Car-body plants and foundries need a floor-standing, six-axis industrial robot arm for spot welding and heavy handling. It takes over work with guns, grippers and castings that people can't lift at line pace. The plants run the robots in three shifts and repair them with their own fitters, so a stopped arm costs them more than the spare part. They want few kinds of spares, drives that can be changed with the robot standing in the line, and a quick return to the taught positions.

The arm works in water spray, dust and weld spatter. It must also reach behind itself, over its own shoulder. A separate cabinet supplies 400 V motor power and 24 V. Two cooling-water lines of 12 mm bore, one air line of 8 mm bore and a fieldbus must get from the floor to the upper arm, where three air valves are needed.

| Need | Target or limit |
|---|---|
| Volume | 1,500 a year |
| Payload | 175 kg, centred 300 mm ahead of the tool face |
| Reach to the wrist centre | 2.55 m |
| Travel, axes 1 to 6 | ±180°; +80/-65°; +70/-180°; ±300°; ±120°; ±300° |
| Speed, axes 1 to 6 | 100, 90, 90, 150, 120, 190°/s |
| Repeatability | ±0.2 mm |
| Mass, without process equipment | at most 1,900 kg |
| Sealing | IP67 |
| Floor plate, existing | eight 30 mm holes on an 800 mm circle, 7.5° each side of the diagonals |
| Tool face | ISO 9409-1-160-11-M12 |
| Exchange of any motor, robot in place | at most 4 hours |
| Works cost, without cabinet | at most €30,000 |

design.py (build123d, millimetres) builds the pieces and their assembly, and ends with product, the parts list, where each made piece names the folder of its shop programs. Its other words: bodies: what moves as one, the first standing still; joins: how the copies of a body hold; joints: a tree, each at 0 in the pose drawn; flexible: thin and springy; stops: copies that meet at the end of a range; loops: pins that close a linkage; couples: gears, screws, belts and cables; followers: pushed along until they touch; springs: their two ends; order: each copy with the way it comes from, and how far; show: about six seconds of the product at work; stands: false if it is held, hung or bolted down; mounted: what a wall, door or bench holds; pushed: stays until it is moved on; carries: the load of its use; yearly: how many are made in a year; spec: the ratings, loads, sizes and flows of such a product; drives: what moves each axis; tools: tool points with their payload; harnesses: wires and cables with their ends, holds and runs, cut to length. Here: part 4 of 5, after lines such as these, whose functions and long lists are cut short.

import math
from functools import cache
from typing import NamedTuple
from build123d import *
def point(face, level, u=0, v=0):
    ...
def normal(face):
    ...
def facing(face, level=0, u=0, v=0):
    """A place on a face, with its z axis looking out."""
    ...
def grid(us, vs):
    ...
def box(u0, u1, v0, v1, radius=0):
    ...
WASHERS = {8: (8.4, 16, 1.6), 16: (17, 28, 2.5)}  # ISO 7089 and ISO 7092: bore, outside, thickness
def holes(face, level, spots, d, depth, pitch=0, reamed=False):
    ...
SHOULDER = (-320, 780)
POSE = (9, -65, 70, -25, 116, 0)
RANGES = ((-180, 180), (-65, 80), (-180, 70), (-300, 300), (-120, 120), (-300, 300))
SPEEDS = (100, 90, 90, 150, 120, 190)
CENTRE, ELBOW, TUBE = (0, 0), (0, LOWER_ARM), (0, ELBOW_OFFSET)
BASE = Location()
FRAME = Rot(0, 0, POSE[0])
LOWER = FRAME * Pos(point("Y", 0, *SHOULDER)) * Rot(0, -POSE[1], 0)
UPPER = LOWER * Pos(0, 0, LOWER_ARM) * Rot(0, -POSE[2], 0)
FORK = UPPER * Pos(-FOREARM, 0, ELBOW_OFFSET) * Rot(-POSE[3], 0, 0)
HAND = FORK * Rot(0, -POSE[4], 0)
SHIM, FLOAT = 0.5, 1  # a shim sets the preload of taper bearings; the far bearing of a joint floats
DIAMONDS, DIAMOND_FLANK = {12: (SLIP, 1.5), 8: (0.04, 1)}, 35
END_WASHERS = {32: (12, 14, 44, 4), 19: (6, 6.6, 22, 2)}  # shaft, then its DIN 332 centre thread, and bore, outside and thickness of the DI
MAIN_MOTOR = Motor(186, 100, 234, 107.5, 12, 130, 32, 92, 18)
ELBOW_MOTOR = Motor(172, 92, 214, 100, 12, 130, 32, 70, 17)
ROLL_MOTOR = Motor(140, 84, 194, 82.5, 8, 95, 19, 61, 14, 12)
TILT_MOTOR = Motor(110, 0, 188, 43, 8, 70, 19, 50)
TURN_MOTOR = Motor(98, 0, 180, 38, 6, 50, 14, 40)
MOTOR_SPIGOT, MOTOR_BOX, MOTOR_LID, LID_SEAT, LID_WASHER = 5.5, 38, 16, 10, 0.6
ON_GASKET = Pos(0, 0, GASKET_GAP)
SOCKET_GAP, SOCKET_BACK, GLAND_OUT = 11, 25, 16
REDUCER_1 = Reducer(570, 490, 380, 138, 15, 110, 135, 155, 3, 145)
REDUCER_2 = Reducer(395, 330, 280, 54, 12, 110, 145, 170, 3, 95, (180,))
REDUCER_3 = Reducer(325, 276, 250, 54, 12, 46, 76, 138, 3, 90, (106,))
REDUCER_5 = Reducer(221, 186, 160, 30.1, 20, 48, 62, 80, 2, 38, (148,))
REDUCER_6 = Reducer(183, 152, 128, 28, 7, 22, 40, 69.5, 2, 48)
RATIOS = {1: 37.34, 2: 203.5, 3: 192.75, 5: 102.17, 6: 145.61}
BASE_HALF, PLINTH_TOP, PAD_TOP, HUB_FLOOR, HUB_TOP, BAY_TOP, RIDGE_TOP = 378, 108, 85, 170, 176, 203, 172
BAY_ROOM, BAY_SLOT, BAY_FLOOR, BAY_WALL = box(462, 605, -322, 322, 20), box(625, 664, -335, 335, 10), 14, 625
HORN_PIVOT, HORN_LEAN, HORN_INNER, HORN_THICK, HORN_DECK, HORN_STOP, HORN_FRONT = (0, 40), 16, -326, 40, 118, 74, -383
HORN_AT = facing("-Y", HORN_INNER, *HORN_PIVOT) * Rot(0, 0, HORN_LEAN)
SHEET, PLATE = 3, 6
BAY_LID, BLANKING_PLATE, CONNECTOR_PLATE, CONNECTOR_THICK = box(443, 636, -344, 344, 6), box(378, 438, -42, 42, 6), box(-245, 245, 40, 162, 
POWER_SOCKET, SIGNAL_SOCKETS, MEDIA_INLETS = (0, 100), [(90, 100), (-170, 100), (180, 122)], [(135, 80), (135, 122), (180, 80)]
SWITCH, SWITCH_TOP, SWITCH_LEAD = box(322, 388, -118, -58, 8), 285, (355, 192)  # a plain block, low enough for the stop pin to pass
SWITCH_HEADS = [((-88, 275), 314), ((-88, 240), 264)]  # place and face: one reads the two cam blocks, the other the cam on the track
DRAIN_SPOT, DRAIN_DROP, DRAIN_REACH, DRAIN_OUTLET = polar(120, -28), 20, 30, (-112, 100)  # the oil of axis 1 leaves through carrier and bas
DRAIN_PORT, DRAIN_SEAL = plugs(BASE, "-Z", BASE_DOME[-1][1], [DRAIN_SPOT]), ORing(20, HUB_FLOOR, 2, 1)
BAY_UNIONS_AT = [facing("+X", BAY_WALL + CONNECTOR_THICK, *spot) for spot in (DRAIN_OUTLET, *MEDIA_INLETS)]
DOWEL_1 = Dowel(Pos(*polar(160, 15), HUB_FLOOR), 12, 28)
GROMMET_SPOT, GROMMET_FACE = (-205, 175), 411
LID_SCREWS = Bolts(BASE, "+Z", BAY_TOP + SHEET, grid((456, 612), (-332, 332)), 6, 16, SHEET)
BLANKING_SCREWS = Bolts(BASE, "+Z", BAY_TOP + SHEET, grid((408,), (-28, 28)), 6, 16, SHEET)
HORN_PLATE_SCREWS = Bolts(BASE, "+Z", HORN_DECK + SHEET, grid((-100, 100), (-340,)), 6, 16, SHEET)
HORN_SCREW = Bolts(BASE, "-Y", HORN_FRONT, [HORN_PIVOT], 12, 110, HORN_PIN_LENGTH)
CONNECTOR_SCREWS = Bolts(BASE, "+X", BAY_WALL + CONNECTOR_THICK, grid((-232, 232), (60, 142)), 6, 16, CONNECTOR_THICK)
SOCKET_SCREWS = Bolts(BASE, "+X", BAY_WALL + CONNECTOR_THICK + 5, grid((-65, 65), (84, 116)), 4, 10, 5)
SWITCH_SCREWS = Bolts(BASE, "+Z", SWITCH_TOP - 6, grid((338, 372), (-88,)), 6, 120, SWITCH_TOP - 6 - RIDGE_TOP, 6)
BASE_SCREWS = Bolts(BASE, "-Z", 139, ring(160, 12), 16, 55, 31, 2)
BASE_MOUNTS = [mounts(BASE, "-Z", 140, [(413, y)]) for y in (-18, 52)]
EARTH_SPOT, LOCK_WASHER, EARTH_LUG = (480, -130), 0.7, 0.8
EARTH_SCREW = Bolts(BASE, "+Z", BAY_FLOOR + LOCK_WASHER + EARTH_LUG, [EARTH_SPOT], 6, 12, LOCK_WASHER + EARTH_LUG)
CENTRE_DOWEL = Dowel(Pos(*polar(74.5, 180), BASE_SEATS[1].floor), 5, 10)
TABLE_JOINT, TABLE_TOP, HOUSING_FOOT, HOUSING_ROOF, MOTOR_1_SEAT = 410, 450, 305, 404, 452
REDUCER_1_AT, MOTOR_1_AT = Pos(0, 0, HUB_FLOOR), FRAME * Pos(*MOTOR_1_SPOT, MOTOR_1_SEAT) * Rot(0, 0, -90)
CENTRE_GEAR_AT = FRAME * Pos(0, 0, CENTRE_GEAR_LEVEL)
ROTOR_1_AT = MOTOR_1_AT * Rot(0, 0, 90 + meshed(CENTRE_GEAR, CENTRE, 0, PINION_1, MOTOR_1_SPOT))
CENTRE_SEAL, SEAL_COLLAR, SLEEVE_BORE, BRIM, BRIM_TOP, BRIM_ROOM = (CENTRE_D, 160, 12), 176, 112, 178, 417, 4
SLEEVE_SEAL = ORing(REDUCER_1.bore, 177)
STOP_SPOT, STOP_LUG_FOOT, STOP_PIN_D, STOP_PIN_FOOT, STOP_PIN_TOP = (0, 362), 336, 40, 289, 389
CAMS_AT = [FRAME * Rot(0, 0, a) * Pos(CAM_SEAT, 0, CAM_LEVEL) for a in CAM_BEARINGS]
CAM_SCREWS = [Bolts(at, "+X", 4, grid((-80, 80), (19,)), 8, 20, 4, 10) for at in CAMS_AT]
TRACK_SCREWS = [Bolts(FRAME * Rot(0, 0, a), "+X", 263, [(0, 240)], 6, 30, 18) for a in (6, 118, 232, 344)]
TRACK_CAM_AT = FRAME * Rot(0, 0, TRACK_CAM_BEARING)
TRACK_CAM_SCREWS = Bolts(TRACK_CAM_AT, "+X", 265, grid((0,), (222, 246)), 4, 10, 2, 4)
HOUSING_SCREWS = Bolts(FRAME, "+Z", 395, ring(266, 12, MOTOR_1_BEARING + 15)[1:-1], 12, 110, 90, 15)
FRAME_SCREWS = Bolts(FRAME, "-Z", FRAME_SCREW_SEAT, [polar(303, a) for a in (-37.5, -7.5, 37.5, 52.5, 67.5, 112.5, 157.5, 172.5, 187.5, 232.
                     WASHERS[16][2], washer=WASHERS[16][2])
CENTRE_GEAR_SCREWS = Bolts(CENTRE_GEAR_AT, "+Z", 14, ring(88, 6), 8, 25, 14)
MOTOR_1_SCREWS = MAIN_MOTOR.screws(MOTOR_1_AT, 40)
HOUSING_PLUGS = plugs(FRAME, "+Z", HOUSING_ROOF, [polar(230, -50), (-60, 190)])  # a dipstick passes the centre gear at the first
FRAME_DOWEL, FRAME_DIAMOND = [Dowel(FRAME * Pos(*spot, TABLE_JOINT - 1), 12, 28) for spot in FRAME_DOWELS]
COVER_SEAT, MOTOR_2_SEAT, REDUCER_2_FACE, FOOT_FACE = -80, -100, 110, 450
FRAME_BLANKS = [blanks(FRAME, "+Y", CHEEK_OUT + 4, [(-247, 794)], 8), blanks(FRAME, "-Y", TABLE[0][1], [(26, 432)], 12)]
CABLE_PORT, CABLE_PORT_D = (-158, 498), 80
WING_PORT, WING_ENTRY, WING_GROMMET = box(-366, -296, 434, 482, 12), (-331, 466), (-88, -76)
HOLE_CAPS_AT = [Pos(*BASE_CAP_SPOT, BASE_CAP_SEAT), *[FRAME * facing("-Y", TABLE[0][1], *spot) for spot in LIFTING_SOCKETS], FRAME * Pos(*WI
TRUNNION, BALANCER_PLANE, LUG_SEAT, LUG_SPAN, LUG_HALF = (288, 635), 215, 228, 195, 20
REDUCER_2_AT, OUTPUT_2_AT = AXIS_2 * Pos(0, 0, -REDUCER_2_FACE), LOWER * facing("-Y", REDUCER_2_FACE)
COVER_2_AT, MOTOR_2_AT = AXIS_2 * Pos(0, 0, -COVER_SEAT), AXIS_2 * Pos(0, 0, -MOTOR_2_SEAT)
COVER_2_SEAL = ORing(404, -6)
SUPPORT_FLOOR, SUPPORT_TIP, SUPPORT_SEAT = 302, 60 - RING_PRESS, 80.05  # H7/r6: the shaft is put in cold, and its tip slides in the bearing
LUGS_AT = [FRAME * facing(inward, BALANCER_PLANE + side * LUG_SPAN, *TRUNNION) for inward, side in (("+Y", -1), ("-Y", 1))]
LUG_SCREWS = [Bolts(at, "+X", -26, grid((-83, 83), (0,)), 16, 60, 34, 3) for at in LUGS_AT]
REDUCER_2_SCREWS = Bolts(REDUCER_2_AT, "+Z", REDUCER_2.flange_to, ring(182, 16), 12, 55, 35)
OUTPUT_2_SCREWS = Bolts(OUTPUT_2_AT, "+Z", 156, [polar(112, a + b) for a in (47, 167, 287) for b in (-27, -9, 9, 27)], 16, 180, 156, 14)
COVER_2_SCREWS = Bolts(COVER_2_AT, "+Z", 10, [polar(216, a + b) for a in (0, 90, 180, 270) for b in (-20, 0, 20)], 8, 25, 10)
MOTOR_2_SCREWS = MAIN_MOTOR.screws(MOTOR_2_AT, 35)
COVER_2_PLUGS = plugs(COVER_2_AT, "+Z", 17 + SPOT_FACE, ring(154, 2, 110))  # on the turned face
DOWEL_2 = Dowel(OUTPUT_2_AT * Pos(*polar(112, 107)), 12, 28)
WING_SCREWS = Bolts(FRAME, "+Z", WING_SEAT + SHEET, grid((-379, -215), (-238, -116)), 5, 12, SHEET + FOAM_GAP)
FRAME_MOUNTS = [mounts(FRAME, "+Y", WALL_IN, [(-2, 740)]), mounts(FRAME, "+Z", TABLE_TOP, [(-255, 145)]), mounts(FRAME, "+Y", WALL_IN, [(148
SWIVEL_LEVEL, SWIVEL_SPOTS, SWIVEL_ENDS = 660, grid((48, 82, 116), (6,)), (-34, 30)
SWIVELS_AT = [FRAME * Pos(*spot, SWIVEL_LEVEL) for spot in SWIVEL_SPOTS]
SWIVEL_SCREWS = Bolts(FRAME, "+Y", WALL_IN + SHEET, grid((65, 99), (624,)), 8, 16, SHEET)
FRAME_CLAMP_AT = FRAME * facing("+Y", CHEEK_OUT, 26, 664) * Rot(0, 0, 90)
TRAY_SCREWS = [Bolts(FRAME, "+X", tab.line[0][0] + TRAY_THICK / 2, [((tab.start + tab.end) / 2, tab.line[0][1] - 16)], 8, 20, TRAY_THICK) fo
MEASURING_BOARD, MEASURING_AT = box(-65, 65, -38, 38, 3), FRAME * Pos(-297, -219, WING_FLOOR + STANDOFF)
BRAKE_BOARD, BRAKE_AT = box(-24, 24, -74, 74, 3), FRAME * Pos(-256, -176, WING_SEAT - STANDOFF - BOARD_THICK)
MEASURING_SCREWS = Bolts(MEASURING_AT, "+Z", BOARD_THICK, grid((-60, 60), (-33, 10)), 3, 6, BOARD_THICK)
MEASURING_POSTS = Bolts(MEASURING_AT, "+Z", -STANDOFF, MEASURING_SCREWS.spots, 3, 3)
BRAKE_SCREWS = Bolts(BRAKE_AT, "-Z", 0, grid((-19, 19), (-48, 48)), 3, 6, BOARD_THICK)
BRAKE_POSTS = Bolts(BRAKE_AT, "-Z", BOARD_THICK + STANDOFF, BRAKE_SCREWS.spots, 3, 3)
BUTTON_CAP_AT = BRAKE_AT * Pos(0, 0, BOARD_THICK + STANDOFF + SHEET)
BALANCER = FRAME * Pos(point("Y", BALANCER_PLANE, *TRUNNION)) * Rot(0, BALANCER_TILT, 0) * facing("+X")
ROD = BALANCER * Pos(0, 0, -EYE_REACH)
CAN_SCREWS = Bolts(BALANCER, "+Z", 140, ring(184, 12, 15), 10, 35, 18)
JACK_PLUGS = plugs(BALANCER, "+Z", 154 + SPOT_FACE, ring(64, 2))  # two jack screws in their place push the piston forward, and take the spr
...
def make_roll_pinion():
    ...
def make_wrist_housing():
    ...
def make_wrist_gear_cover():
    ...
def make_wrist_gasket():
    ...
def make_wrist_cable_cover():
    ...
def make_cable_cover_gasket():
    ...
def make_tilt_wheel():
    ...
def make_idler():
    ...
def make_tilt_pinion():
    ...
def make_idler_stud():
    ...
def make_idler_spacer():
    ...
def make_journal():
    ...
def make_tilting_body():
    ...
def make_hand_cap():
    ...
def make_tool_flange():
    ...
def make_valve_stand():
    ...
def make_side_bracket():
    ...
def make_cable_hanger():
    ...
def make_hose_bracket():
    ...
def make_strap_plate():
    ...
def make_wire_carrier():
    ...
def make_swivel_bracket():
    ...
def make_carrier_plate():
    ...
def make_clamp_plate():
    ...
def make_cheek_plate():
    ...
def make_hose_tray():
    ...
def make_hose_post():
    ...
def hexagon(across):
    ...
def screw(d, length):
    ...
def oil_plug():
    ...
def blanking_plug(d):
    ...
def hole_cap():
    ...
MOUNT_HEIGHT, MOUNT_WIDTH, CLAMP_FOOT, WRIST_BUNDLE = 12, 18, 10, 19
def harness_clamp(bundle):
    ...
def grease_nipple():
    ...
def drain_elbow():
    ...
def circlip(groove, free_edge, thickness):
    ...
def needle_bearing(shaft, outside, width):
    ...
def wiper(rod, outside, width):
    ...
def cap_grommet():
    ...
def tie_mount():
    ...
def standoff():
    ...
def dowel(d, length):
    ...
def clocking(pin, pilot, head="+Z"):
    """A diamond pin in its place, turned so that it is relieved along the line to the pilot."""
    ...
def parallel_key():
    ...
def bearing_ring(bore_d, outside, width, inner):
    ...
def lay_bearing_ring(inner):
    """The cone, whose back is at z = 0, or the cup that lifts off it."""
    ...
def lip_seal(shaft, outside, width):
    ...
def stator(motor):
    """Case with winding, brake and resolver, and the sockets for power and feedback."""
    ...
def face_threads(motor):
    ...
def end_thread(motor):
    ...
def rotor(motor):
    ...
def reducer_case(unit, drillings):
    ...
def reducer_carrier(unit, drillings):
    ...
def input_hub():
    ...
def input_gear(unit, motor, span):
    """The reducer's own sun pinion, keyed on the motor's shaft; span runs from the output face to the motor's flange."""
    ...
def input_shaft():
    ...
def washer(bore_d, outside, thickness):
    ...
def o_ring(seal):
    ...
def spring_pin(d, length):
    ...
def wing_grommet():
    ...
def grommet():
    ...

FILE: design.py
def position_switch():
    with BuildPart() as part:
        pad("Z", SWITCH, RIDGE_TOP, SWITCH_TOP, edge=5)
        for spot, face in SWITCH_HEADS:
            boss("X", spot, 18, SWITCH[0][0] + 8, face, edge=1)
        boss("Y", SWITCH_LEAD, 20, SWITCH[0][1], SWITCH[0][1] - 14, edge=3)
        bore(SWITCH_SCREWS.counterbores())
        drill(SWITCH_SCREWS.clear())
    return part.part


def power_socket():
    face = BAY_WALL + CONNECTOR_THICK
    with BuildPart() as part:
        pad("X", box(-70, 70, 77.5, 122.5, 5), face, face + 5)
        pad("X", box(-60, 60, 78.5, 121.5, 5), face, face + 28)
        pad("X", box(-55, 55, 83, 117, 3), face + 12, face + 28, mode=Mode.SUBTRACT)
        pad("X", box(-55, 55, 83, 117, 3), face, BAY_WALL - 4)
        drill(SOCKET_SCREWS.clear())
    return part.part


def signal_socket():
    return round_piece([(0, -12), (10, -12), (10, 0), (14, 0), (14, 6), (11.5, 6), (11.5, 24), (9, 24), (9, 10), (0, 10)])


def conduit_clamp(bore_d):
    with BuildPart() as part:
        pad("Z", box(-68, 68, -17, 17, 5), 0, 6)
        pad("Y", box(-24, 24, 5, 20), -17, 17)
        boss("Y", (0, CLAMP_HEIGHT), CONDUIT + 20, -17, 17)
        pad("Y", box(-22, 22, CLAMP_HEIGHT + 44, CLAMP_HEIGHT + 62, 4), -10, 10)
        boss("Y", (0, CLAMP_HEIGHT), bore_d, -17, 17, mode=Mode.SUBTRACT)
        drill(CLAMP_SCREWS[0].clear())
    return part.part


def valve_terminal():
    with BuildPart() as part:
        pad("Z", box(-85, 85, -45, 45, 4), 0, 42, edge=2)
        for x in VALVE_SPOTS:
            pad("Z", box(x - 19, x + 19, -38, 34, 3), 42, 118, edge=2)
            boss("Z", (x, 0), 14, 118, 136, edge=2)
        for x in range(-55, 66, 22):
            boss("Y", (x, 22), 14, 45, 64, edge=2)
        boss("X", (0, AIR_INLET[2]), 24, 85, AIR_INLET[0] + 12, edge=3)
        boss("Y", AIR_INLET[::2], 16, 0, AIR_INLET[1], edge=1)
        drill(VALVE_SCREWS.tapped())
    return part.part


def sensor_box():
    with BuildPart() as part:
        pad("Z", box(-28, 28, -16, 16, 4), 0, 140, edge=3)
        for spot in grid((-14, 14), SENSOR_LEVELS):
            boss("Y", spot, 15, -16, -52, edge=3)
        drill(SENSOR_BOX_SCREWS.tapped())
    return part.part


def hose_union():
    with BuildPart() as part:
        pad("Z", hexagon(27), 0, 12)
        boss("Z", CENTRE, 20, -26, 30, edge=1)
    return part.part


def hose_swivel():
    """Its lower nipple turns in the body."""
    with BuildPart() as part:
        pad("Z", hexagon(27), 0, 16)
        boss("Z", CENTRE, 20, -18, SWIVEL_ENDS[1], edge=1)
        boss("Z", CENTRE, 17, -18, SWIVEL_ENDS[0], edge=1)
    return part.part


def nut(d, across, height):
    return flat_piece("Z", hexagon(across), 0, height, holes("+Z", height, [CENTRE], d, height + 1))


def threads(drillings):
    return [{"male": False, "d": h.d, "pitch": h.pitch, "from": list(h.at), "to": list(h.at + h.way * h.depth)} for h in drillings if h.pitch]


def stud(d, pitch, start, end):
    return [{"male": True, "d": d, "pitch": pitch, "from": [0, 0, start], "to": [0, 0, end]}]


CASE_1_AT = FRAME * REDUCER_1_AT
INPUT_1_HOLES = CENTRE_GEAR_SCREWS.tapped(CASE_1_AT)
# for each reducer, the holes of its case and of its carrier
UNIT_HOLES = {
    1: (HOUSING_SCREWS.tapped(CASE_1_AT, 25) + [h for b in TRACK_SCREWS for h in b.tapped(CASE_1_AT)], BASE_SCREWS.tapped(REDUCER_1_AT) + DOWEL_1.hole(REDUCER_1_AT, 1)
        + holes("-Z", 0, [DRAIN_SPOT], 12, REDUCER_1.length + 1)),
    2: (REDUCER_2_SCREWS.clear(), OUTPUT_2_SCREWS.clear() + DOWEL_2.hole(OUTPUT_2_AT, 1)),
    3: (REDUCER_3_SCREWS.clear(), OUTPUT_3_SCREWS.tapped(OUTPUT_3_AT) + DOWEL_3.hole(OUTPUT_3_AT, 1)),
    5: (REDUCER_5_SCREWS.clear(), OUTPUT_5_SCREWS.clear() + DOWEL_5.hole(OUTPUT_5_AT, 1)),
    6: (REDUCER_6_SCREWS.clear(), FLANGE_SCREWS.tapped(REDUCER_6_AT) + DOWEL_6.hole(REDUCER_6_AT, 1)),
}


def counterbored_carrier(unit, drillings, bolts):
    with BuildPart() as part:
        add(reducer_carrier(unit, drillings))
        bore(bolts.counterbores())
    return part.part


# name, bore, outside, width, grams, places
BEARINGS = {
    "Support bearing": ("sealed spherical roller bearing BS2-2212-2RS", 60, 110, 34, 1300, [LOWER * facing("+Y", SUPPORT_FLOOR)]),
    "Eye bearing": ("sealed spherical roller bearing BS2-2210-2RS", 50, 90, EYE_BEARING, 700, [PIN_AT * Pos(0, 0, BALANCER_PLANE - EYE_BEARING / 2)]),
    "Front bearing": ("taper roller bearing 32926", 130, 180, 32, 2400, [AXIS_4 * Pos(0, 0, -222)]),
    "Rear bearing": ("taper roller bearing 32924", 120, 165, 29, 1800, [AXIS_4 * Pos(0, 0, 137)]),
    "Lay bearing": ("taper roller bearing 32005", *LAY_BEARING, 110, [LAY_AT * facing("-Z", CASE_FLOOR), LAY_AT * facing("+Z", LAY_BOSS)]),
    "Idler bearing": ("cylindrical roller bearing NUP205", 25, 52, 15, 140, [IDLER_AT * Pos(0, 0, IDLER_LEVEL)]),
    "Journal bearing": ("ball bearing 61816 2RS", 80, 100, 10, 150, [JOURNAL_AT * Pos(0, 0, 68)]),
}
# Axes 1 to 5 run in oil, and axis 6 is greased for life
O_RINGS = {
    "Sleeve O-ring": (SLEEVE_SEAL, BASE), "Swing O-ring": (REDUCER_1.seal, CASE_1_AT), "Motor O-ring": (MAIN_MOTOR.seal, MOTOR_1_AT, MOTOR_2_AT, MOTOR_3_AT),
    "Shoulder O-ring": (REDUCER_2.seal, REDUCER_2_AT), "Cover O-ring": (COVER_2_SEAL, COVER_2_AT),
    "Small heel O-ring": (REDUCER_2.face_seals[0], OUTPUT_2_AT), "Heel screw O-ring": (HEEL_SEAL, *[OUTPUT_2_AT * Pos(*spot) for spot in OUTPUT_2_SCREWS.spots]),
    "Elbow O-ring": (REDUCER_3.seal, REDUCER_3_AT), "Head O-ring": (REDUCER_3.face_seals[0], OUTPUT_3_AT), "Roll motor O-ring": (ROLL_MOTOR.seal, MOTOR_4_AT), "Tube O-ring": (TUBE_SEAL, TUBE_AT),
    "Tilt O-ring": (REDUCER_5.seal, REDUCER_5_AT), "Hand O-ring": (REDUCER_5.face_seals[0], OUTPUT_5_AT), "Tilt motor O-ring": (TILT_MOTOR.seal, MOTOR_5_AT),
    "Turn O-ring": (REDUCER_6.seal, REDUCER_6_AT), "Turn motor O-ring": (TURN_MOTOR.seal, MOTOR_6_AT), "Hand cap O-ring": (HAND_CAP_SEAL, AXIS_6), "Drain O-ring": (DRAIN_SEAL, Pos(*DRAIN_SPOT)),
}

# All are of class 12.9, and are set with thread locker, as the rod eye is.
SCREWS = {
    "Base screw": [BASE_SCREWS], "Bay screw": [LID_SCREWS], "Deck screw": [BLANKING_SCREWS, HORN_PLATE_SCREWS], "Horn screw": [HORN_SCREW], "Connector screw": [CONNECTOR_SCREWS],
    "Earth screw": [EARTH_SCREW], "Socket screw": [SOCKET_SCREWS], "Switch screw": [SWITCH_SCREWS], "Track screw": TRACK_SCREWS, "Cam screw": CAM_SCREWS, "Centre gear screw": [CENTRE_GEAR_SCREWS],
    "Housing screw": [HOUSING_SCREWS], "Frame screw": [FRAME_SCREWS], "Swing motor screw": [MOTOR_1_SCREWS], "Shoulder case screw": [REDUCER_2_SCREWS], "Heel screw": [OUTPUT_2_SCREWS],
    "Shoulder cover screw": [COVER_2_SCREWS], "Shoulder motor screw": [MOTOR_2_SCREWS], "Damper screw": DAMPER_SCREWS, "Lug screw": LUG_SCREWS, "Balancer screw": [CAN_SCREWS],
    "Guide screw": [GUIDE_SCREWS], "Pin screw": [PIN_SCREWS], "Wing screw": [WING_SCREWS], "Measuring board screw": [MEASURING_SCREWS], "Brake board screw": [BRAKE_SCREWS],
    "Lid screw": [lid_screws(*m) for m in ((MAIN_MOTOR, MOTOR_1_AT), (MAIN_MOTOR, MOTOR_2_AT), (ELBOW_MOTOR, MOTOR_3_AT), (ROLL_MOTOR, MOTOR_4_AT))],
    "Head screw": [OUTPUT_3_SCREWS], "Guard screw": [GUARD_SCREWS], "Elbow case screw": [REDUCER_3_SCREWS], "Elbow motor screw": [MOTOR_3_SCREWS], "Roll motor screw": [MOTOR_4_SCREWS],
    "Wheel screw": [WHEEL_SCREWS], "Gear cover screw": [CASE_SCREWS], "Rear cap screw": [CAP_SCREWS], "Hanger screw": [HANGER_SCREWS], "Wrist screw": [WRIST_SCREWS], "Tilt case screw": [REDUCER_5_SCREWS],
    "Tilt carrier screw": [OUTPUT_5_SCREWS], "Tilt motor screw": [MOTOR_5_SCREWS], "Idler screw": [IDLER_SCREW], "Journal screw": [JOURNAL_SCREWS], "Gear side screw": [GEAR_SIDE_SCREWS],
    "Cable side screw": [CABLE_COVER_SCREWS], "Turn case screw": [REDUCER_6_SCREWS], "Turn motor screw": [MOTOR_6_SCREWS], "Flange screw": [FLANGE_SCREWS], "Hand cap screw": [HAND_CAP_SCREWS],
    "Wire carrier screw": [WIRE_CARRIER_SCREWS],
    "Clamp plate screw": CLAMP_PLATE_SCREWS, "Clamp screw": CLAMP_SCREWS, "Stand screw": STAND_SCREWS, "Valve screw": [VALVE_SCREWS], "Sensor box screw": [SENSOR_BOX_SCREWS],
    "Post screw": [POST_SCREW], "Bracket screw": [SIDE_BRACKET_SCREWS, HOSE_BRACKET_SCREWS, SWIVEL_SCREWS, STRAP_SCREWS], "Track cam screw": [TRACK_CAM_SCREWS], "Sync screw": [SYNC_SCREWS],
    "Swing pinion screw": [end_screw(MAIN_MOTOR, ROTOR_1_AT)], "Tilt pinion screw": [end_screw(TILT_MOTOR, ROTOR_5_AT)], "Tray screw": TRAY_SCREWS,
}
FITTINGS = {
    "Oil plug": [HOUSING_PLUGS, COVER_2_PLUGS, ARM_PLUG, *ARM_HOUSING_PLUGS, GEAR_SIDE_PLUGS, JACK_PLUGS], "Grease nipple": CAN_NIPPLES,
    "Tie mount": [WRIST_MOUNT, DRUM_MOUNT, SIDE_MOUNT, CARRIER_MOUNT, FRAME_MOUNTS[2]],
    "Standoff": [MEASURING_POSTS, BRAKE_POSTS],
    "Small blanking plug": [FRAME_BLANKS[0], ARM_BLANKS[0], TUBE_BLANKS], "Large blanking plug": [FRAME_BLANKS[1], *ARM_BLANKS[1:]],
}


def clamp_place(mount, link, along):
    """The bundle runs along its x axis."""
    seat = Plane(mount.places()[0])
    return Location(Plane(seat.origin, x_dir=(link * Pos(along)).position - link.position, z_dir=seat.z_dir))


# Steel clamps grip the harness at the ends of the spans that twist or flex: the bundle's diameter, then the places
HARNESS_CLAMPS = {
    "Base clamp": (33, [clamp_place(BASE_MOUNTS[0], BASE, (-1, 0, 0)), clamp_place(FRAME_MOUNTS[0], FRAME, (0, 0, 1))]),
    "Process clamp": (35, [clamp_place(BASE_MOUNTS[1], BASE, (-1, 0, 0))]),
    "Arm clamp": (28, [clamp_place(FRAME_MOUNTS[1], FRAME, (-3, 2, 0)), clamp_place(ARM_MOUNTS, LOWER, (0, 0, 1)), clamp_place(ELBOW_MOUNT, UPPER, (0, -1, 0))]),
    "Case clamp": (WRIST_BUNDLE, [clamp_place(HANGER_MOUNT, UPPER, (5, 0, 2))]),
}


def clamps(name):
    bundle, places = HARNESS_CLAMPS[name]
    return [place * harness_clamp(bundle) for place in places]


def screws(name):
    return [place * Pos(0, 0, b.washer) * screw(b.d, b.length) for b in SCREWS[name] for place in b.places()]


def washers(name, *sizes):
    return [place * washer(*(sizes or WASHERS[b.d])) for b in SCREWS[name] for place in b.places()]


def fittings(name, part):
    return [place * part for b in FITTINGS[name] for place in b.places()]


def o_rings(name):
    seal, *places = O_RINGS[name]
    return [place * Pos(0, 0, seal.middle) * o_ring(seal) for place in places]


def rings(name, inner):
    return [place * bearing_ring(*BEARINGS[name][1:4], inner) for place in BEARINGS[name][5]]


if __name__ == "__main__":
    main_stator, main_rotor, main_lid = stator(MAIN_MOTOR), rotor(MAIN_MOTOR), make_main_motor_lid()
    assembly = Compound(children=[
        BASE * make_base(),  # Base-1
        BASE * make_bay_lid(),  # Bay lid-1
        BASE * make_blanking_plate(),  # Blanking plate-1
        BASE * make_connector_plate(),  # Connector plate-1
        BASE * power_socket(),  # Power socket-1
        *[facing("+X", BAY_WALL + CONNECTOR_THICK, *s) * signal_socket() for s in SIGNAL_SOCKETS],  # Signal socket
        BASE * position_switch(),  # Position switch-1
        facing("-X", GROMMET_FACE, *GROMMET_SPOT) * grommet(),  # Grommet-1
        Pos(*EARTH_SPOT, BAY_FLOOR) * washer(6.4, 11, LOCK_WASHER),  # Earth lock washer-1
        BASE * make_horn_plate(),  # Horn plate-1
        HORN_AT * make_stop_horn(),  # Stop horn-1
        facing("+Y", HORN_FRONT, *HORN_PIVOT) * make_horn_pin(),  # Horn pin-1
        BASE * make_centre_tube(),  # Centre tube-1
        CENTRE_DOWEL.place * Pos(0, 0, -CENTRE_DOWEL.length / 2) * dowel(*CENTRE_DOWEL[1:]),  # Centre dowel-1
        BASE * make_cable_sleeve(),  # Cable sleeve-1
        DRAIN_PORT.places()[0] * drain_elbow(),  # Drain elbow-1
        REDUCER_1_AT * reducer_carrier(REDUCER_1, UNIT_HOLES[1][1]),  # Swing carrier-1
        CASE_1_AT * reducer_case(REDUCER_1, UNIT_HOLES[1][0]),  # Swing case-1
        CASE_1_AT * input_hub(),  # Swing input-1
        CENTRE_GEAR_AT * make_centre_gear(),  # Centre gear-1
        FRAME * make_cam_track(),  # Cam track-1
        TRACK_CAM_AT * make_track_cam(),  # Track cam-1
        FRAME * make_gear_housing(),  # Gear housing-1
        FRAME * Pos(*STOP_SPOT) * make_stop_pin(),  # Stop pin-1
        FRAME * facing("-Z", TABLE_JOINT) * lip_seal(*CENTRE_SEAL),  # Sleeve seal-1
        *[at * make_cam_block() for at in CAMS_AT],  # Cam block
        FRAME_DOWEL.place * Pos(0, 0, -FRAME_DOWEL.length / 2) * dowel(*FRAME_DOWEL[1:]),  # Frame dowel-1
        clocking(FRAME_DIAMOND, FRAME_DOWEL.place),  # Frame diamond pin-1
        FRAME * make_frame(),  # Frame-1
        *[at * main_stator for at in (MOTOR_1_AT, MOTOR_2_AT)],  # Main motor
        *[at * main_rotor for at in (ROTOR_1_AT, MOTOR_2_AT)],  # Main rotor
        *[at * ON_GASKET * main_lid for at in (MOTOR_1_AT, MOTOR_2_AT)],  # Main motor lid
        *[at * make_main_motor_gasket() for at in (MOTOR_1_AT, MOTOR_2_AT)],  # Main motor gasket
        ROTOR_1_AT * Pos(0, 0, -PINION_1_DROP) * make_swing_pinion(),  # Swing pinion-1
        ROTOR_1_AT * facing("-Z", -MAIN_MOTOR.reach - 1) * washer(*END_WASHERS[MAIN_MOTOR.shaft][1:]),  # Swing pinion washer-1
        REDUCER_2_AT * reducer_case(REDUCER_2, UNIT_HOLES[2][0]),  # Shoulder case-1
        OUTPUT_2_AT * counterbored_carrier(REDUCER_2, UNIT_HOLES[2][1], OUTPUT_2_SCREWS),  # Shoulder carrier-1
        REDUCER_2_AT * input_gear(REDUCER_2, MAIN_MOTOR, REDUCER_2_FACE - MOTOR_2_SEAT),  # Shoulder input-1
        COVER_2_AT * make_shoulder_cover(),  # Shoulder cover-1
        FRAME * facing("+Y", 0, *SHOULDER) * make_support_shaft(),  # Support shaft-1
        *rings("Support bearing", True),  # Support bearing inner
        *rings("Support bearing", False),  # Support bearing outer
        *[at * make_damper() for at in DAMPERS_AT[:2]],  # Damper
        *[at * make_small_damper() for at in DAMPERS_AT[2:]],  # Small damper
        *[at * make_damper_bush() for at in DAMPERS_AT],  # Damper bush
        *[clocking(*pin) for pin in ((DOWEL_1, REDUCER_1_AT), (DOWEL_2, OUTPUT_2_AT, "-Z"), (DOWEL_3, OUTPUT_3_AT))],  # Link dowel
        *[clocking(*pin) for pin in ((DOWEL_4, TUBE_AT), (DOWEL_5, OUTPUT_5_AT), (DOWEL_6, AXIS_6))],  # Wrist dowel
        MEASURING_AT * make_measuring_board(),  # Measuring board-1
        BRAKE_AT * make_brake_board(),  # Brake board-1
        FRAME * make_wing_lid(),  # Wing lid-1
        FRAME * make_wing_gasket(),  # Wing gasket-1
        FRAME * wing_grommet(),  # Wing grommet-1
        BUTTON_CAP_AT * make_button_cap(),  # Button cap-1
        *[at * make_trunnion_lug() for at in LUGS_AT],  # Trunnion lug
        *[at * make_trunnion_bush() for at in LUGS_AT],  # Trunnion bush
        BALANCER * make_balancer_housing(),  # Balancer housing-1
        BALANCER * make_balancer_cover(),  # Balancer cover-1
        BALANCER * make_guide_ring(),  # Guide ring-1
        BALANCER * facing("-Z", GUIDE_SCREWS.level + WIPER[2]) * wiper(*WIPER),  # Rod wiper-1
        BALANCER * make_guide_bar(),  # Guide bar-1
        BALANCER * make_spring_seat(),  # Spring seat-1
        BALANCER * Pos(0, 0, SPRING_ENDS[0][0]) * make_outer_spring(),  # Outer spring-1
        BALANCER * Pos(0, 0, SPRING_ENDS[1][0]) * make_middle_spring(),  # Middle spring-1
        BALANCER * Pos(0, 0, SPRING_ENDS[2][0]) * make_inner_spring(),  # Inner spring-1
        ROD * make_piston_rod(),  # Piston rod-1
        ROD * make_rod_bush(),  # Rod bush-1
        ROD * make_piston(),  # Piston-1
        EYE_AT * make_rod_eye(),  # Rod eye-1
        *rings("Eye bearing", True),  # Eye bearing inner
        *rings("Eye bearing", False),  # Eye bearing outer
        PIN_AT * make_eye_pin(),  # Eye pin-1
        *[PIN_AT * Pos(0, 0, z) * make_pin_spacer() for z in (0, SPACER_STEP)],  # Pin spacer
        LOWER * make_lower_arm(),  # Lower arm-1
        LOWER * make_conduit_guard(),  # Conduit guard-1
        LOWER * make_sync_plate(),  # Sync plate-1
        OUTPUT_3_AT * reducer_carrier(REDUCER_3, UNIT_HOLES[3][1]),  # Elbow carrier-1
        REDUCER_3_AT * reducer_case(REDUCER_3, UNIT_HOLES[3][0]),  # Elbow case-1
        MOTOR_3_AT * Pos(0, 0, MOTOR_3_SEAT - REDUCER_3_FACE) * input_gear(REDUCER_3, ELBOW_MOTOR, REDUCER_3_FACE - MOTOR_3_SEAT),  # Elbow input-1
        UPPER * make_arm_housing(),  # Arm housing-1
        MOTOR_3_AT * stator(ELBOW_MOTOR),  # Elbow motor-1
        MOTOR_3_AT * rotor(ELBOW_MOTOR),  # Elbow rotor-1
        MOTOR_3_AT * ON_GASKET * make_elbow_motor_lid(),  # Elbow motor lid-1
        MOTOR_3_AT * make_elbow_motor_gasket(),  # Elbow motor gasket-1
        MOTOR_4_AT * stator(ROLL_MOTOR),  # Roll motor-1
        ROTOR_4_AT * rotor(ROLL_MOTOR),  # Roll rotor-1
        MOTOR_4_AT * ON_GASKET * make_roll_motor_lid(),  # Roll motor lid-1
        MOTOR_4_AT * make_roll_motor_gasket(),  # Roll motor gasket-1
        PINION_4_AT * make_roll_pinion(),  # Roll pinion-1
        PINION_4_AT * facing("+X", -16, 0, CROSS_PIN) * spring_pin(6, 32),  # Cross pin-1
        LAY_AT * make_layshaft(),  # Layshaft-1
        LAY_AT * parallel_key(),  # Lay key-1
        LAY_AT * make_lay_wheel(),  # Lay wheel-1
        *[at * lay_bearing_ring(True) for at in BEARINGS["Lay bearing"][5]],  # Lay bearing inner
        *[at * lay_bearing_ring(False) for at in BEARINGS["Lay bearing"][5]],  # Lay bearing outer
        LAY_AT * Pos(0, 0, LAY_END) * washer(37, 46.9, SHIM),  # Lay shim-1
        AXIS_4 * Pos(*MOTOR_4_SPOT, COVER_BOSS) * needle_bearing(*NEEDLE_BEARING),  # Pinion bearing-1
        SLIDER_AT * make_stop_slider(),  # Stop slider-1
        TUBE_AT * make_tube_shaft(),  # Tube shaft-1
        TUBE_AT * make_tube_wheel(),  # Tube wheel-1
        TUBE_AT * make_cable_tube(),  # Cable tube-1
        *rings("Front bearing", True),  # Front bearing inner
        *rings("Front bearing", False),  # Front bearing outer
        *rings("Rear bearing", True),  # Rear bearing inner
        *rings("Rear bearing", False),  # Rear bearing outer
        TUBE_AT * Pos(0, 0, CASE_FLOOR) * washer(120.1, 134, SHIM),  # Tube shim-1
        AXIS_4 * Pos(0, 0, BARREL_NOSE + 1) * lip_seal(150, 180, 13),  # Front seal-1
        AXIS_4 * facing("-Z", 284) * lip_seal(60, 80, 8),  # Rear seal-1
        COVER_DOWEL.place * Pos(0, 0, -COVER_DOWEL.length / 2) * dowel(*COVER_DOWEL[1:]),  # Cover dowel-1
        clocking(COVER_DIAMOND, COVER_DOWEL.place),  # Cover diamond pin-1
        UPPER * make_gear_cover(),  # Gear cover-1

        CAP_AT * make_rear_cap(),  # Rear cap-1
        CAP_AT * cap_grommet(),  # Cap grommet-1
        UPPER * make_cable_hanger(),  # Cable hanger-1
        FORK * make_wrist_housing(),  # Wrist housing-1
        GEAR_SIDE_AT * make_wrist_gear_cover(),  # Wrist gear cover-1
        FORK * make_wrist_gasket(),  # Wrist gasket-1
        CABLE_SIDE_AT * make_wrist_cable_cover(),  # Wrist cable cover-1
        FORK * make_cable_cover_gasket(),  # Cable cover gasket-1
        MOTOR_5_AT * stator(TILT_MOTOR),  # Tilt motor-1
        ROTOR_5_AT * rotor(TILT_MOTOR),  # Tilt rotor-1
        PINION_5_AT * make_tilt_pinion(),  # Tilt pinion-1
        ROTOR_5_AT * facing("-Z", -TILT_MOTOR.reach - 1) * washer(*END_WASHERS[TILT_MOTOR.shaft][1:]),  # Tilt pinion washer-1
        IDLER_AT * make_idler(),  # Idler-1
        IDLER_AT * make_idler_stud(),  # Idler stud-1
        IDLER_AT * make_idler_spacer(),  # Idler spacer-1
        IDLER_AT * facing("-Z", IDLER_LEVEL) * circlip(*IDLER_CLIP),  # Idler clip-1
        *rings("Idler bearing", True),  # Idler bearing inner
        *rings("Idler bearing", False),  # Idler bearing outer
        AXIS_5 * make_tilt_wheel(),  # Tilt wheel-1
        AXIS_5 * Pos(0, 0, WHEEL_5.z1) * circlip(21, 27, 1.2),  # Tilt wheel clip-1
        REDUCER_5_AT * input_shaft(),  # Tilt input-1
        REDUCER_5_AT * reducer_case(REDUCER_5, UNIT_HOLES[5][0]),  # Tilt case-1
        OUTPUT_5_AT * counterbored_carrier(REDUCER_5, UNIT_HOLES[5][1], OUTPUT_5_SCREWS),  # Tilt carrier-1
        JOURNAL_AT * make_journal(),  # Journal-1
        *rings("Journal bearing", True),  # Journal bearing inner
        *rings("Journal bearing", False),  # Journal bearing outer
        HAND * make_tilting_body(),  # Tilting body-1
        AXIS_6 * make_hand_cap(),  # Hand cap-1
        HAND * make_wire_carrier(),  # Wire carrier-1
        MOTOR_6_AT * stator(TURN_MOTOR),  # Turn motor-1
        MOTOR_6_AT * rotor(TURN_MOTOR),  # Turn rotor-1
        REDUCER_6_AT * input_gear(REDUCER_6, TURN_MOTOR, MOTOR_6_SEAT - REDUCER_6_FACE),  # Turn input-1
        REDUCER_6_AT * reducer_case(REDUCER_6, UNIT_HOLES[6][0]),  # Turn case-1
        REDUCER_6_AT * reducer_carrier(REDUCER_6, UNIT_HOLES[6][1]),  # Turn carrier-1
        AXIS_6 * make_tool_flange(),  # Tool flange-1
        UPPER * make_valve_stand(),  # Valve stand-1
        UPPER * make_carrier_plate(),  # Carrier plate-1
        VALVES_AT * valve_terminal(),  # Valve terminal-1
        SENSOR_BOX_AT * sensor_box(),  # Sensor box-1
        POST_AT * make_hose_post(),  # Hose post-1
        UPPER * make_side_bracket(),  # Side bracket-1
        UPPER * make_hose_bracket(),  # Hose bracket-1
        UPPER * make_strap_plate(),  # Strap plate-1
        *[at * hose_union() for at in UNIONS_AT + BAY_UNIONS_AT],  # Hose union
        *[at * facing("-Z", -wall) * nut(20, 27, 8) for places, wall in ((UNIONS_AT, PLATE), (BAY_UNIONS_AT, CONNECTOR_THICK), (SWIVELS_AT, SHEET)) for at in places],  # Union nut
        FRAME * make_swivel_bracket(),  # Swivel bracket-1
        *[at * hose_swivel() for at in SWIVELS_AT],  # Hose swivel
        FRAME_CLAMP_AT * make_cheek_plate(),  # Cheek plate-1
        ARM_CLAMP_AT * make_clamp_plate(),  # Clamp plate-1
        FRAME * make_hose_tray(),  # Hose tray-1
        *[at * conduit_clamp(CONDUIT) for at in CLAMPS_AT[:2]],  # Conduit clamp
        CARRIER_CLAMP_AT * conduit_clamp(HOSE_BUNDLE),  # Hose clamp-1
        *fittings("Oil plug", oil_plug()),  # Oil plug
        *fittings("Grease nipple", grease_nipple()),  # Grease nipple
        *fittings("Small blanking plug", blanking_plug(8)),  # Small blanking plug
        *fittings("Large blanking plug", blanking_plug(12)),  # Large blanking plug
        *[at * hole_cap() for at in HOLE_CAPS_AT],  # Hole cap
        *fittings("Tie mount", tie_mount()),  # Tie mount
        *clamps("Base clamp"),  # Base clamp
        *clamps("Process clamp"),  # Process clamp
        *clamps("Arm clamp"),  # Arm clamp
        *clamps("Case clamp"),  # Case clamp
        *fittings("Standoff", standoff()),  # Standoff
        SIDE_MOUNT.places()[0] * facing("-Z", -SHEET) * nut(6, 10, 5.2),  # Mount nut-1
        *washers("Lid screw", 5.3, 10, LID_WASHER),  # Lid washer
        *washers("Frame screw"),  # Frame washer
        *washers("Gear cover screw"),  # Gear cover washer
        *o_rings("Sleeve O-ring"),  # Sleeve O-ring
        *o_rings("Swing O-ring"),  # Swing O-ring
        *o_rings("Motor O-ring"),  # Motor O-ring
        *o_rings("Shoulder O-ring"),  # Shoulder O-ring
        *o_rings("Cover O-ring"),  # Cover O-ring
        *o_rings("Small heel O-ring"),  # Small heel O-ring
        *o_rings("Heel screw O-ring"),  # Heel screw O-ring
        *o_rings("Elbow O-ring"),  # Elbow O-ring
        *o_rings("Head O-ring"),  # Head O-ring
        *o_rings("Roll motor O-ring"),  # Roll motor O-ring
        *o_rings("Tube O-ring"),  # Tube O-ring
        *o_rings("Tilt O-ring"),  # Tilt O-ring
        *o_rings("Hand O-ring"),  # Hand O-ring
        *o_rings("Tilt motor O-ring"),  # Tilt motor O-ring
        *o_rings("Turn O-ring"),  # Turn O-ring
        *o_rings("Turn motor O-ring"),  # Turn motor O-ring
        *o_rings("Hand cap O-ring"),  # Hand cap O-ring
        *o_rings("Drain O-ring"),  # Drain O-ring
        *screws("Base screw"),  # Base screw
        *screws("Bay screw"),  # Bay screw
        *screws("Deck screw"),  # Deck screw
        *screws("Horn screw"),  # Horn screw
        *screws("Connector screw"),  # Connector screw
        *screws("Earth screw"),  # Earth screw
        *screws("Socket screw"),  # Socket screw
        *screws("Switch screw"),  # Switch screw
        *screws("Track screw"),  # Track screw
        *screws("Cam screw"),  # Cam screw
        *screws("Centre gear screw"),  # Centre gear screw
        *screws("Housing screw"),  # Housing screw
        *screws("Frame screw"),  # Frame screw
        *screws("Swing motor screw"),  # Swing motor screw
        *screws("Shoulder case screw"),  # Shoulder case screw
        *screws("Heel screw"),  # Heel screw
        *screws("Shoulder cover screw"),  # Shoulder cover screw
        *screws("Shoulder motor screw"),  # Shoulder motor screw
        *screws("Damper screw"),  # Damper screw
        *screws("Lug screw"),  # Lug screw
        *screws("Balancer screw"),  # Balancer screw
        *screws("Guide screw"),  # Guide screw
        *screws("Pin screw"),  # Pin screw
        *screws("Wing screw"),  # Wing screw
        *screws("Measuring board screw"),  # Measuring board screw
        *screws("Brake board screw"),  # Brake board screw
        *screws("Lid screw"),  # Lid screw
        *screws("Head screw"),  # Head screw
        *screws("Guard screw"),  # Guard screw
        *screws("Elbow case screw"),  # Elbow case screw
        *screws("Elbow motor screw"),  # Elbow motor screw
        *screws("Roll motor screw"),  # Roll motor screw
        *screws("Wheel screw"),  # Wheel screw
        *screws("Gear cover screw"),  # Gear cover screw
        *screws("Rear cap screw"),  # Rear cap screw
        *screws("Hanger screw"),  # Hanger screw
        *screws("Wrist screw"),  # Wrist screw
        *screws("Tilt case screw"),  # Tilt case screw
        *screws("Tilt carrier screw"),  # Tilt carrier screw
        *screws("Tilt motor screw"),  # Tilt motor screw
        *screws("Idler screw"),  # Idler screw
        *screws("Journal screw"),  # Journal screw
        *screws("Gear side screw"),  # Gear side screw
        *screws("Cable side screw"),  # Cable side screw
        *screws("Turn case screw"),  # Turn case screw
        *screws("Turn motor screw"),  # Turn motor screw
        *screws("Flange screw"),  # Flange screw
        *screws("Hand cap screw"),  # Hand cap screw
        *screws("Wire carrier screw"),  # Wire carrier screw
        *screws("Clamp plate screw"),  # Clamp plate screw
        *screws("Clamp screw"),  # Clamp screw
        *screws("Stand screw"),  # Stand screw
        *screws("Valve screw"),  # Valve screw
        *screws("Sensor box screw"),  # Sensor box screw
        *screws("Post screw"),  # Post screw
        *screws("Bracket screw"),  # Bracket screw
        *screws("Swing pinion screw"),  # Swing pinion screw
        *screws("Tilt pinion screw"),  # Tilt pinion screw
        *screws("Track cam screw"),  # Track cam screw
        *screws("Sync screw"),  # Sync screw
        *screws("Tray screw"),  # Tray screw
    ])


# ---------------------------------------------------------------- product
ORANGE, IRON, ALLOY, GEAR_STEEL = "#ee7412 paint", "ductile iron", "aluminium A356", "case-hardening steel 16MnCr5"
SPRINGS = ("Outer spring", "Middle spring", "Inner spring")
SWIVELS, SWIVEL_NUTS = [f"Hose swivel-{n}" for n in (1, 2, 3)], [f"Union nut-{n}" for n in (7, 8, 9)]
HEEL_SCREW_RINGS = [f"Heel screw O-ring-{n}" for n, _ in enumerate(OUTPUT_2_SCREWS.spots, 1)]
PAINTED_OVER = ("Frame screw", "Swing motor screw", "Shoulder cover screw", "Shoulder motor screw", "Lug screw", "Balancer screw", "Pin screw", "Lid screw", "Head screw", "Elbow case screw",
                "Elbow motor screw", "Roll motor screw", "Gear cover screw", "Rear cap screw", "Wrist screw", "Gear side screw", "Cable side screw")


def made(material, finish, *names):
    return {n: {"folder": n.lower().replace(" ", "_"), "material": material, "finish": finish} for n in names}


def bought(name, finish, material, grams, thread_list=()):
    return {"bought": name, "finish": finish, "material": material, "grams": grams, "threads": list(thread_list)}


def diamond(pin, grams):
    play, land = DIAMONDS[pin.d]
    return bought(f"hardened diamond locating pin {pin.d} m6 x {pin.length}, head {pin.d - play:g}, lands {land:g}", "steel", "steel", grams)


def servo(name, number, power, torque, peak, rpm, motor, grams):
    """It is wound for the top speed of its axis, where its back EMF is 365 V at most. It holds its torque without end, and gives it at top speed for the length of a move."""
    label = (f"AC servo motor 400 V {power} S1, {torque} Nm at {MOTOR_AMPS[number - 1]} A, peak {peak} Nm, top speed {rpm} rpm with {torque * rpm * math.pi / 30000:.1f} kW S3 25%, "
             "with resolver and 24 V brake")
    return {f"{name} motor": bought(label, ORANGE if motor.flat else "black paint", "aluminium", 0.75 * grams, threads(lid_screws(motor).tapped(BASE) if motor.flat else face_threads(motor))),
            f"{name} rotor": bought(label, "steel", "steel", 0.25 * grams, threads(end_thread(motor)))}


def gearbox(name, axis, size, finish, grams):
    label = f"cycloidal reducer {size}, ratio {RATIOS[axis]}, with main bearings and seal"
    return {f"{name} case": bought(label, finish, "steel", grams[0], threads(UNIT_HOLES[axis][0])),
            f"{name} carrier": bought(label, finish, "steel", grams[1], threads(UNIT_HOLES[axis][1])),
            f"{name} input": bought(label, "steel", "steel", grams[2], threads(INPUT_1_HOLES if axis == 1 else []))}


def copies(name, which=None):
    """The copies of a screw or fitting, or of one of its sets."""
    owners = [k for k, b in enumerate({**SCREWS, **FITTINGS}[name]) for _ in b.spots]
    return [f"{name}-{n}" for n, k in enumerate(owners, 1) if which in (None, k)]


def washers_of(name, which=None):
    return [c.replace("screw", "washer") for c in copies(name, which)]


def members(*names):
    """A screw's name stands for all its copies, a pair for one set, and any other name without a number for its first copy."""
    return [c for n in names for c in (copies(*n) if isinstance(n, tuple) else copies(n) if n in SCREWS else [n if n[-1].isdigit() else n + "-1"])]


def at(place, *xyz):
    return list((place * Pos(*xyz)).position)


def toward(place, way):
    return list((place * Pos(normal(way) if isinstance(way, str) else Vector(way).normalized())).position - place.position)


def put(place, face, travel, *names):
    return {"put": [c for n in names for c in ([n] if n[0] == "@" else members(n))], "from": toward(place, face), "travel": travel}


def fasten(name, *which):
    return [put(b.link, b.face, b.length + 5, (name, k)) for k, b in enumerate({**SCREWS, **FITTINGS}[name]) if k in which or not which]


def fasten_sideways(name, lift):
    """Screws that stand round a neck, and their washers, are brought in toward it one by one."""
    b, = SCREWS[name]
    return [{"put": [c], "path": [list(Vector(toward(b.link, b.face)) * lift), list(Vector(toward(b.link, spot)) * 150)]}
            for names in [washers_of(name)] * bool(b.washer) + [copies(name)] for c, spot in zip(names, b.spots)]


def fit_dampers(*numbers):
    names = ["Damper-1", "Damper-2", *[f"Small damper-{n}" for n in range(1, 5)]]
    return [step for n in numbers for step in (put(DAMPERS_AT[n - 1], "+Z", 25, names[n - 1]), put(DAMPERS_AT[n - 1], "+Z", 55, f"Damper bush-{n}"), put(DAMPERS_AT[n - 1], "+Z", 70, f"Damper screw-{n}"))]


def fit_clamp(name, number=1):
    return put(HARNESS_CLAMPS[name][1][number - 1], "+Z", 13, f"{name}-{number}")


def group(name, first, *steps):
    return {"group": name, "steps": [{"put": members(*first)}, *steps]}


def pair(name, number=1):
    return f"{name} inner-{number}", f"{name} outer-{number}"


def hinge(name, on, moves, place, face, **more):
    return {"name": name, "type": "hinge", "on": on, "moves": moves, "at": list(place.position), "axis": toward(place, face), **more}


def axis(number, on, moves, place, face):
    return hinge(f"axis {number}", on, moves, place, face, range=[limit - POSE[number - 1] for limit in RANGES[number - 1]])


def couple(follows, drive, ratio, *between, **more):
    return {"follows": follows, "drive": drive, "ratio": ratio, "between": members(*between), **more}


def drive(number, motor, copy, rated, peak):
    return {"joint": f"axis {number}", "by": [f"{motor} motor-{copy}", f"{motor} rotor-{copy}"], "rated": rated, "peak": peak, "speed": SPEEDS[number - 1], "brake": True}


def reach(seconds, *angles):
    return {"move": {f"axis {k + 1}": a - POSE[k] for k, a in enumerate(angles)}, "seconds": seconds}


# ---------------------------------------------------------------- wiring
# The cabinet, with its six drives, contactors and two-channel stop circuit, is left out; a stop takes away both motor power and brake release.
# The cabinet fuses each rail, feeds the brake buttons only while the drives are off, and stops when the thermistor loop opens.
# Earth: power socket > each motor, whose lid it reaches through serrated washers, and > a screw of its own in the base.
# 400 V, 17 A for a main motor and 50 A at its peaks: drive of each axis > power socket > three screened single cores and an earth wire to each motor;
# at both ends the drain wires of the screens take two more earth contacts. Motors 1 to 3 take the socket's 40 A poles.
# 24 V, 3.5 A: brake release and button supply > power socket > brake board > one pair to each brake.
# Thermistors: power socket > brake board > a second pair to each motor in turn > power socket.
# 24 V, 0.5 A, and RS-422: first signal socket > measuring board > three screened twisted pairs to each resolver; the board earths the screens to the frame.
# 24 V, 0.2 A: second signal socket > position switch of axis 1.
# Fieldbus with 24 V, air and cooling water: connector plate > centre of axis 1 > swivels > tray > conduit > sensor box > three valves, and > hose unions.
# The robot cables are thin torsion cables; over axes 1, 4 and 5 they lie side by side, greased and loosely bound, and are clamped untwisted with the axis at zero.
# Axis 1 twists 640 mm of them by 281 degrees a metre, where the thickest bears 287; axis 4 twists 880 mm by 340, where the thickest bears 386.
# The hoses are not twisted: each ends in a swivel above axis 1. The cables of motor 6 cross axis 5 in two loose bundles, and keep jackets and screens up to their plugs.
LINK_NETS, BRAKE_NETS = ["+24V", "GND", "TX+", "TX-", "RX+", "RX-"], ["+24V_BUTTONS", "PTC6", "RELEASE", "0V", "PTC0", "0V"]
MOTOR_AMPS, MOTOR_CORES, BRAKE_AMPS = (17, 17, 12.6, 5, 5, 4), (6, 6, 4, 1, 0.75, 0.75), (0.8, 0.8, 0.7, 0.5, 0.35, 0.35)
SCREENED_CORES = {6: 7, 4: 6.2, 1: 4.3, 0.75: 4}  # mm2, and across the jacket
CORE_COLOURS = ("white", "brown", "green", "yellow", "grey", "pink")
BOXED_MOTORS = {1: ("Main motor-1", MAIN_MOTOR, MOTOR_1_AT), 2: ("Main motor-2", MAIN_MOTOR, MOTOR_2_AT), 3: ("Elbow motor-1", ELBOW_MOTOR, MOTOR_3_AT), 4: ("Roll motor-1", ROLL_MOTOR, MOTOR_4_AT)}


def resolver_nets(number):
    return [f"EXC{(number + 2) // 3}", "GND", f"SIN{number}", "MID", f"COS{number}", "MID"]


def brake_nets(number):
    return [f"PTC{number - 1}", f"BRAKE{number}", f"PTC{number}", "0V"]


def wire_end(copy, by, place, spot, out, row, **more):
    return {"on": copy, "by": by, "at": at(place, *spot), "out": toward(place, out), "row": toward(place, row), **more}


def motor_ends(number, copy, place, spots, out, row):
    plugs_by = {"power": ("Powerpole 2x3", {"mm2": 6}) if number < 4 else ("Mini-Fit 2x3", {}), "signal": ("Micro-Fit 2x6", {})}
    return {f"{kind}{number}": wire_end(copy, by, place, spot, out, row, fitted_in_place=True, **contacts) for (kind, (by, contacts)), spot in zip(plugs_by.items(), spots)}


def tie(number, bundle, link, along, side="+Z"):
    """The bundle lies against one side of its mount."""
    spot = Vector(0, 0, MOUNT_HEIGHT / 2) + normal(side) * (bundle + (MOUNT_HEIGHT if side == "+Z" else MOUNT_WIDTH)) / 2
    return {"tie": f"Tie mount-{number}", "at": at(FITTINGS["Tie mount"][number - 1].places()[0], *spot), "along": toward(link, along)}


def clamp(name, number=1):
    bundle, places = HARNESS_CLAMPS[name]
    return {"by": f"{name}-{number}", **breakout(places[number - 1], (0, 0, CLAMP_FOOT + bundle / 2), "+X")}


def breakout(link, spot, along):
    return {"at": at(link, *spot), "along": toward(link, along)}


def via(link, *spots):
    return [at(link, *spot) for spot in spots]


def tied(*stops):
    return {"via": list(stops), "cover": "ties"}


def braided(*stops):
    return {"via": list(stops), "cover": "braid"}


def cable(kind, start, first, finish, second, nets, amps, colours=CORE_COLOURS, step=1, screen=None):
    """Its cores take pins in a row at each end, and the drain wire of its screen takes the next."""
    cores = [*zip(nets, colours), *[(screen, "black")] * bool(screen)]
    return {"kind": f"{len(nets)}x{kind}", "from": start, "to": finish,
            "cores": [[net, str(first + step * k), str(second + k), colour, 0 if net in ("PE", screen) or "PTC" in net else amps] for k, (net, colour) in enumerate(cores)]}


def motor_cables(number):
    k = number - 1
    phases = [{"kind": f"1x{MOTOR_CORES[k]} screened torsion robot cable 600 V orange", "d": SCREENED_CORES[MOTOR_CORES[k]], "from": "mains", "to": f"power{number}",
               "cores": [[f"{phase}{number}", str(6 * k + pin), str(pin), colour, MOTOR_AMPS[k]], ["PE", str(6 * k + drain), str(drain), f"black {0.75 if number < 4 else 0.34} mm2", 0]]}
              for pin, drain, phase, colour in ((1, 5, "U", "brown"), (2, 5, "V", "black"), (3, 6, "W", "grey"))]
    board, first, plug = f"resolvers{k // 3 + 1}", 7 * (k % 3) + 1, f"signal{number}"
    resolver = cable("0.14 screened twisted-pair torsion robot cable orange", board, first, plug, 1, resolver_nets(number), 0.05, screen="SCREEN")
    brake = cable("0.34 torsion robot cable orange", "brakes", 24 - k, plug, 8, brake_nets(number), BRAKE_AMPS[k], step=-6)
    if number < 6:
        return [*phases, resolver, brake]
    # For the bend over axis 5 each pair is a thin cable of its own; the third screen takes the last pin of both plugs.
    drains = [resolver["cores"][6]] * 2 + [["SCREEN", str(first + 7), "12", "black", 0]]
    return [*phases, *[{**resolver, "kind": "2" + resolver["kind"][1:], "d": 4, "cores": [*resolver["cores"][2 * n:2 * n + 2], drain]} for n, drain in enumerate(drains)],
            *[{**brake, "kind": "2x0.25 torsion robot cable orange", "cores": brake["cores"][n::2]} for n in (0, 1)]]


MOTOR_EARTHS = [["PE", f"mains.{6 * k + 4}", f"power{k + 1}.4", f"{size} mm2 flex 600 V green-yellow"] for k, size in enumerate(MOTOR_CORES)]
SOCKET_REAR = BAY_WALL + CONNECTOR_THICK - 12
ROBOT_HARNESS = {
    "name": "Robot", "after": "@wrist",
    "ends": {
        "mains": wire_end("Power socket-1", "heavy-duty 48", BASE, (BAY_WALL - 4, *POWER_SOCKET), "-X", "+Y", amps=40, mm2=6, fitted_in_place=True),
        "earth": wire_end("Earth screw-1", "ring M6", BASE, (*EARTH_SPOT, BAY_FLOOR + LOCK_WASHER), "+Y", "+Z"),
        "serial": wire_end("Signal socket-1", "solder", BASE, (SOCKET_REAR, *SIGNAL_SOCKETS[0]), "-X", "+Y", pitch=2.5),
        **{name: {"board": "Measuring board-1", "ref": ref, "keyed": "labels"} for name, ref in (("link", "J1"), ("resolvers1", "J2"), ("resolvers2", "J3"))},
        **{name: {"board": "Brake board-1", "ref": ref} for name, ref in (("release", "J1"), ("brakes", "J2"))},
        **{name: plug for n, (copy, motor, place) in BOXED_MOTORS.items()
           for name, plug in motor_ends(n, copy, place, [(x, SOCKET_BACK, motor.length - MOTOR_BOX / 2) for x in (-SOCKET_GAP, SOCKET_GAP)], "-Y", "+X").items()},
        **motor_ends(5, "Tilt motor-1", MOTOR_5_AT, [(-25, y, TILT_MOTOR.length + 13) for y in (-SOCKET_GAP, SOCKET_GAP)], "+X", "+Y"),
        **motor_ends(6, "Turn motor-1", HAND, [(0, TURN_MOTOR.width / 2 + 1, z) for z in MOTOR_6_SOCKETS], "+Y", "+X"),
    },
    "holds": {
        "tunnel": clamp("Base clamp"), "wall": clamp("Base clamp", 2), "table": clamp("Arm clamp"), "arm": clamp("Arm clamp", 2), "elbow": clamp("Arm clamp", 3), "case": clamp("Case clamp"),
        "cap": {"by": "Cap grommet-1", **breakout(CAP_AT, point("Y", sum(CAP_GROMMET) / 2, *CAP_ENTRY), "+Y")},
        "wrist": tie(1, WRIST_BUNDLE, FORK, (-4, 1, 0), "+Y"), "drum": tie(2, 21, UPPER, (-4, 0, 1)),
        **{f"{kind} tie": {"tie": "Wire carrier-1", "after": "Wire carrier screw-1", **breakout(HAND, (0, 77, z), "-Y")} for kind, z in zip(("power", "signal"), MOTOR_6_SOCKETS)},
        "crest": breakout(FRAME, (-100, 60, 630), (-1, 0, -5)), "port": breakout(FRAME, (CABLE_PORT[0], -110, CABLE_PORT[1]), "-Y"), "hub": breakout(FRAME, (-175, 85, 500), (-3, 2, -3)),
        "wing": {"by": "Wing grommet-1", **breakout(FRAME, point("Y", sum(WING_GROMMET) / 2, *WING_ENTRY), "-Y")}, "front": breakout(UPPER, (-235, -15, -10), "-Y"),
        **{f"gland{n}": {"by": copy, **breakout(place, (0, -motor.width / 2, motor.length - MOTOR_BOX / 2), "+Y")} for n, (copy, motor, place) in BOXED_MOTORS.items()},
    },
    "runs": [
        ["mains", 153, "tunnel"], ["mains", 195, "earth"], ["serial", 245, "tunnel"],
        tied("tunnel", 1085, *via(BASE, (260, -18, 85), (100, -20, 50), (10, -15, 90), (-16, -4, 200), (-8, 0, 420)), "wall"),
        tied("wall", 295, *via(FRAME, (-12, 8, 788), (-42, 34, 806), (-74, 58, 786), (-90, 64, 730)), "crest"),
        tied("crest", 280, *via(FRAME, (-125, 52, 560), (-154, 10, 508), (-158, -50, 498)), "port"), ["crest", 165, "hub"],
        tied("port", 360, *via(FRAME, (-180, -195, 535), (-195, -240, 605), (-150, -255, 662)), "gland1"),
        tied("port", 535, *via(FRAME, (-160, -240, 485), (-200, -335, 478), (-280, -345, 515), (-320, -318, 600)), "gland2"),
        tied("hub", 302, *via(FRAME, (-250, 85, 468), (-320, 25, 466)), "wing"),
        *[["wing", length, name] for name, length in (("link", 135), ("resolvers1", 125), ("resolvers2", 125), ("release", 115), ("brakes", 140))],
        ["hub", 108, "table"],
        tied("table", 985, *via(FRAME, (-350, 205, 520), (-405, 220, 640), (-370, 225, 780)), *via(LOWER, (-50, 235, 100), (-70, 244, 300)), "arm"),
        tied("arm", 1016, *via(LOWER, (0, 235, 660), (90, 225, 823)), *via(UPPER, (-95, 220, -250), (70, 200, -290), (200, 150, -215)), "elbow"),
        tied("elbow", 335, *via(UPPER, (120, 50, -110), (40, 55, -103), (-50, 75, -102)), "drum"),
        tied("drum", 215, *via(UPPER, (-205, 60, -50)), "front"),
        tied("front", 210, *via(UPPER, (-195, -88, -2)), "gland3"),
        tied("front", 395, *via(UPPER, (-215, -130, -20), (-140, -190, -45), (-65, -205, -15)), "gland4"),
        tied("elbow", 220, *via(UPPER, (165, 45, -100), (200, 12, -62)), "case"),
        tied("case", 155, *via(UPPER, (318, 5, 20)), "cap"),
        braided("cap", 1295, *via(UPPER, (318, 0, 160), (260, 0, 200), (0, 0, 200), (-300, 0, 200), (-620, 0, 200)), *via(FORK, (440, 15, 5), (395, 80, 22)), "wrist"),
        ["wrist", 91, "power5"], ["wrist", 105, "signal5"],
        ["wrist", 395, *via(FORK, (235, 134, 54), (130, 140, 34), (50, 136, 16), (12, 112, 6)), "power tie"], ["power tie", 16, "power6"],
        ["wrist", 395, *via(FORK, (235, 134, 40), (130, 140, 20), (50, 136, 4), (12, 112, -4)), "signal tie"], ["signal tie", 19, "signal6"],
        *[[f"gland{n}", motor.width / 2 + slack, f"{kind}{n}"] for n, (_, motor, _) in BOXED_MOTORS.items() for kind, slack in (("power", 15), ("signal", 21))],
    ],
    "wires": [["PE", "mains.43", "earth.1", "4 mm2 green-yellow"], *MOTOR_EARTHS],
    "cables": [*[c for n in range(1, 7) for c in motor_cables(n)], cable("0.25 screened twisted-pair torsion robot cable orange", "serial", 1, "link", 1, LINK_NETS, 0.5, screen="SCREEN"),
               *[cable("0.75 torsion robot cable orange", "mains", 37 + k, "release", 1 + k, BRAKE_NETS[k:k + 3], sum(BRAKE_AMPS)) for k in (0, 3)]],
}
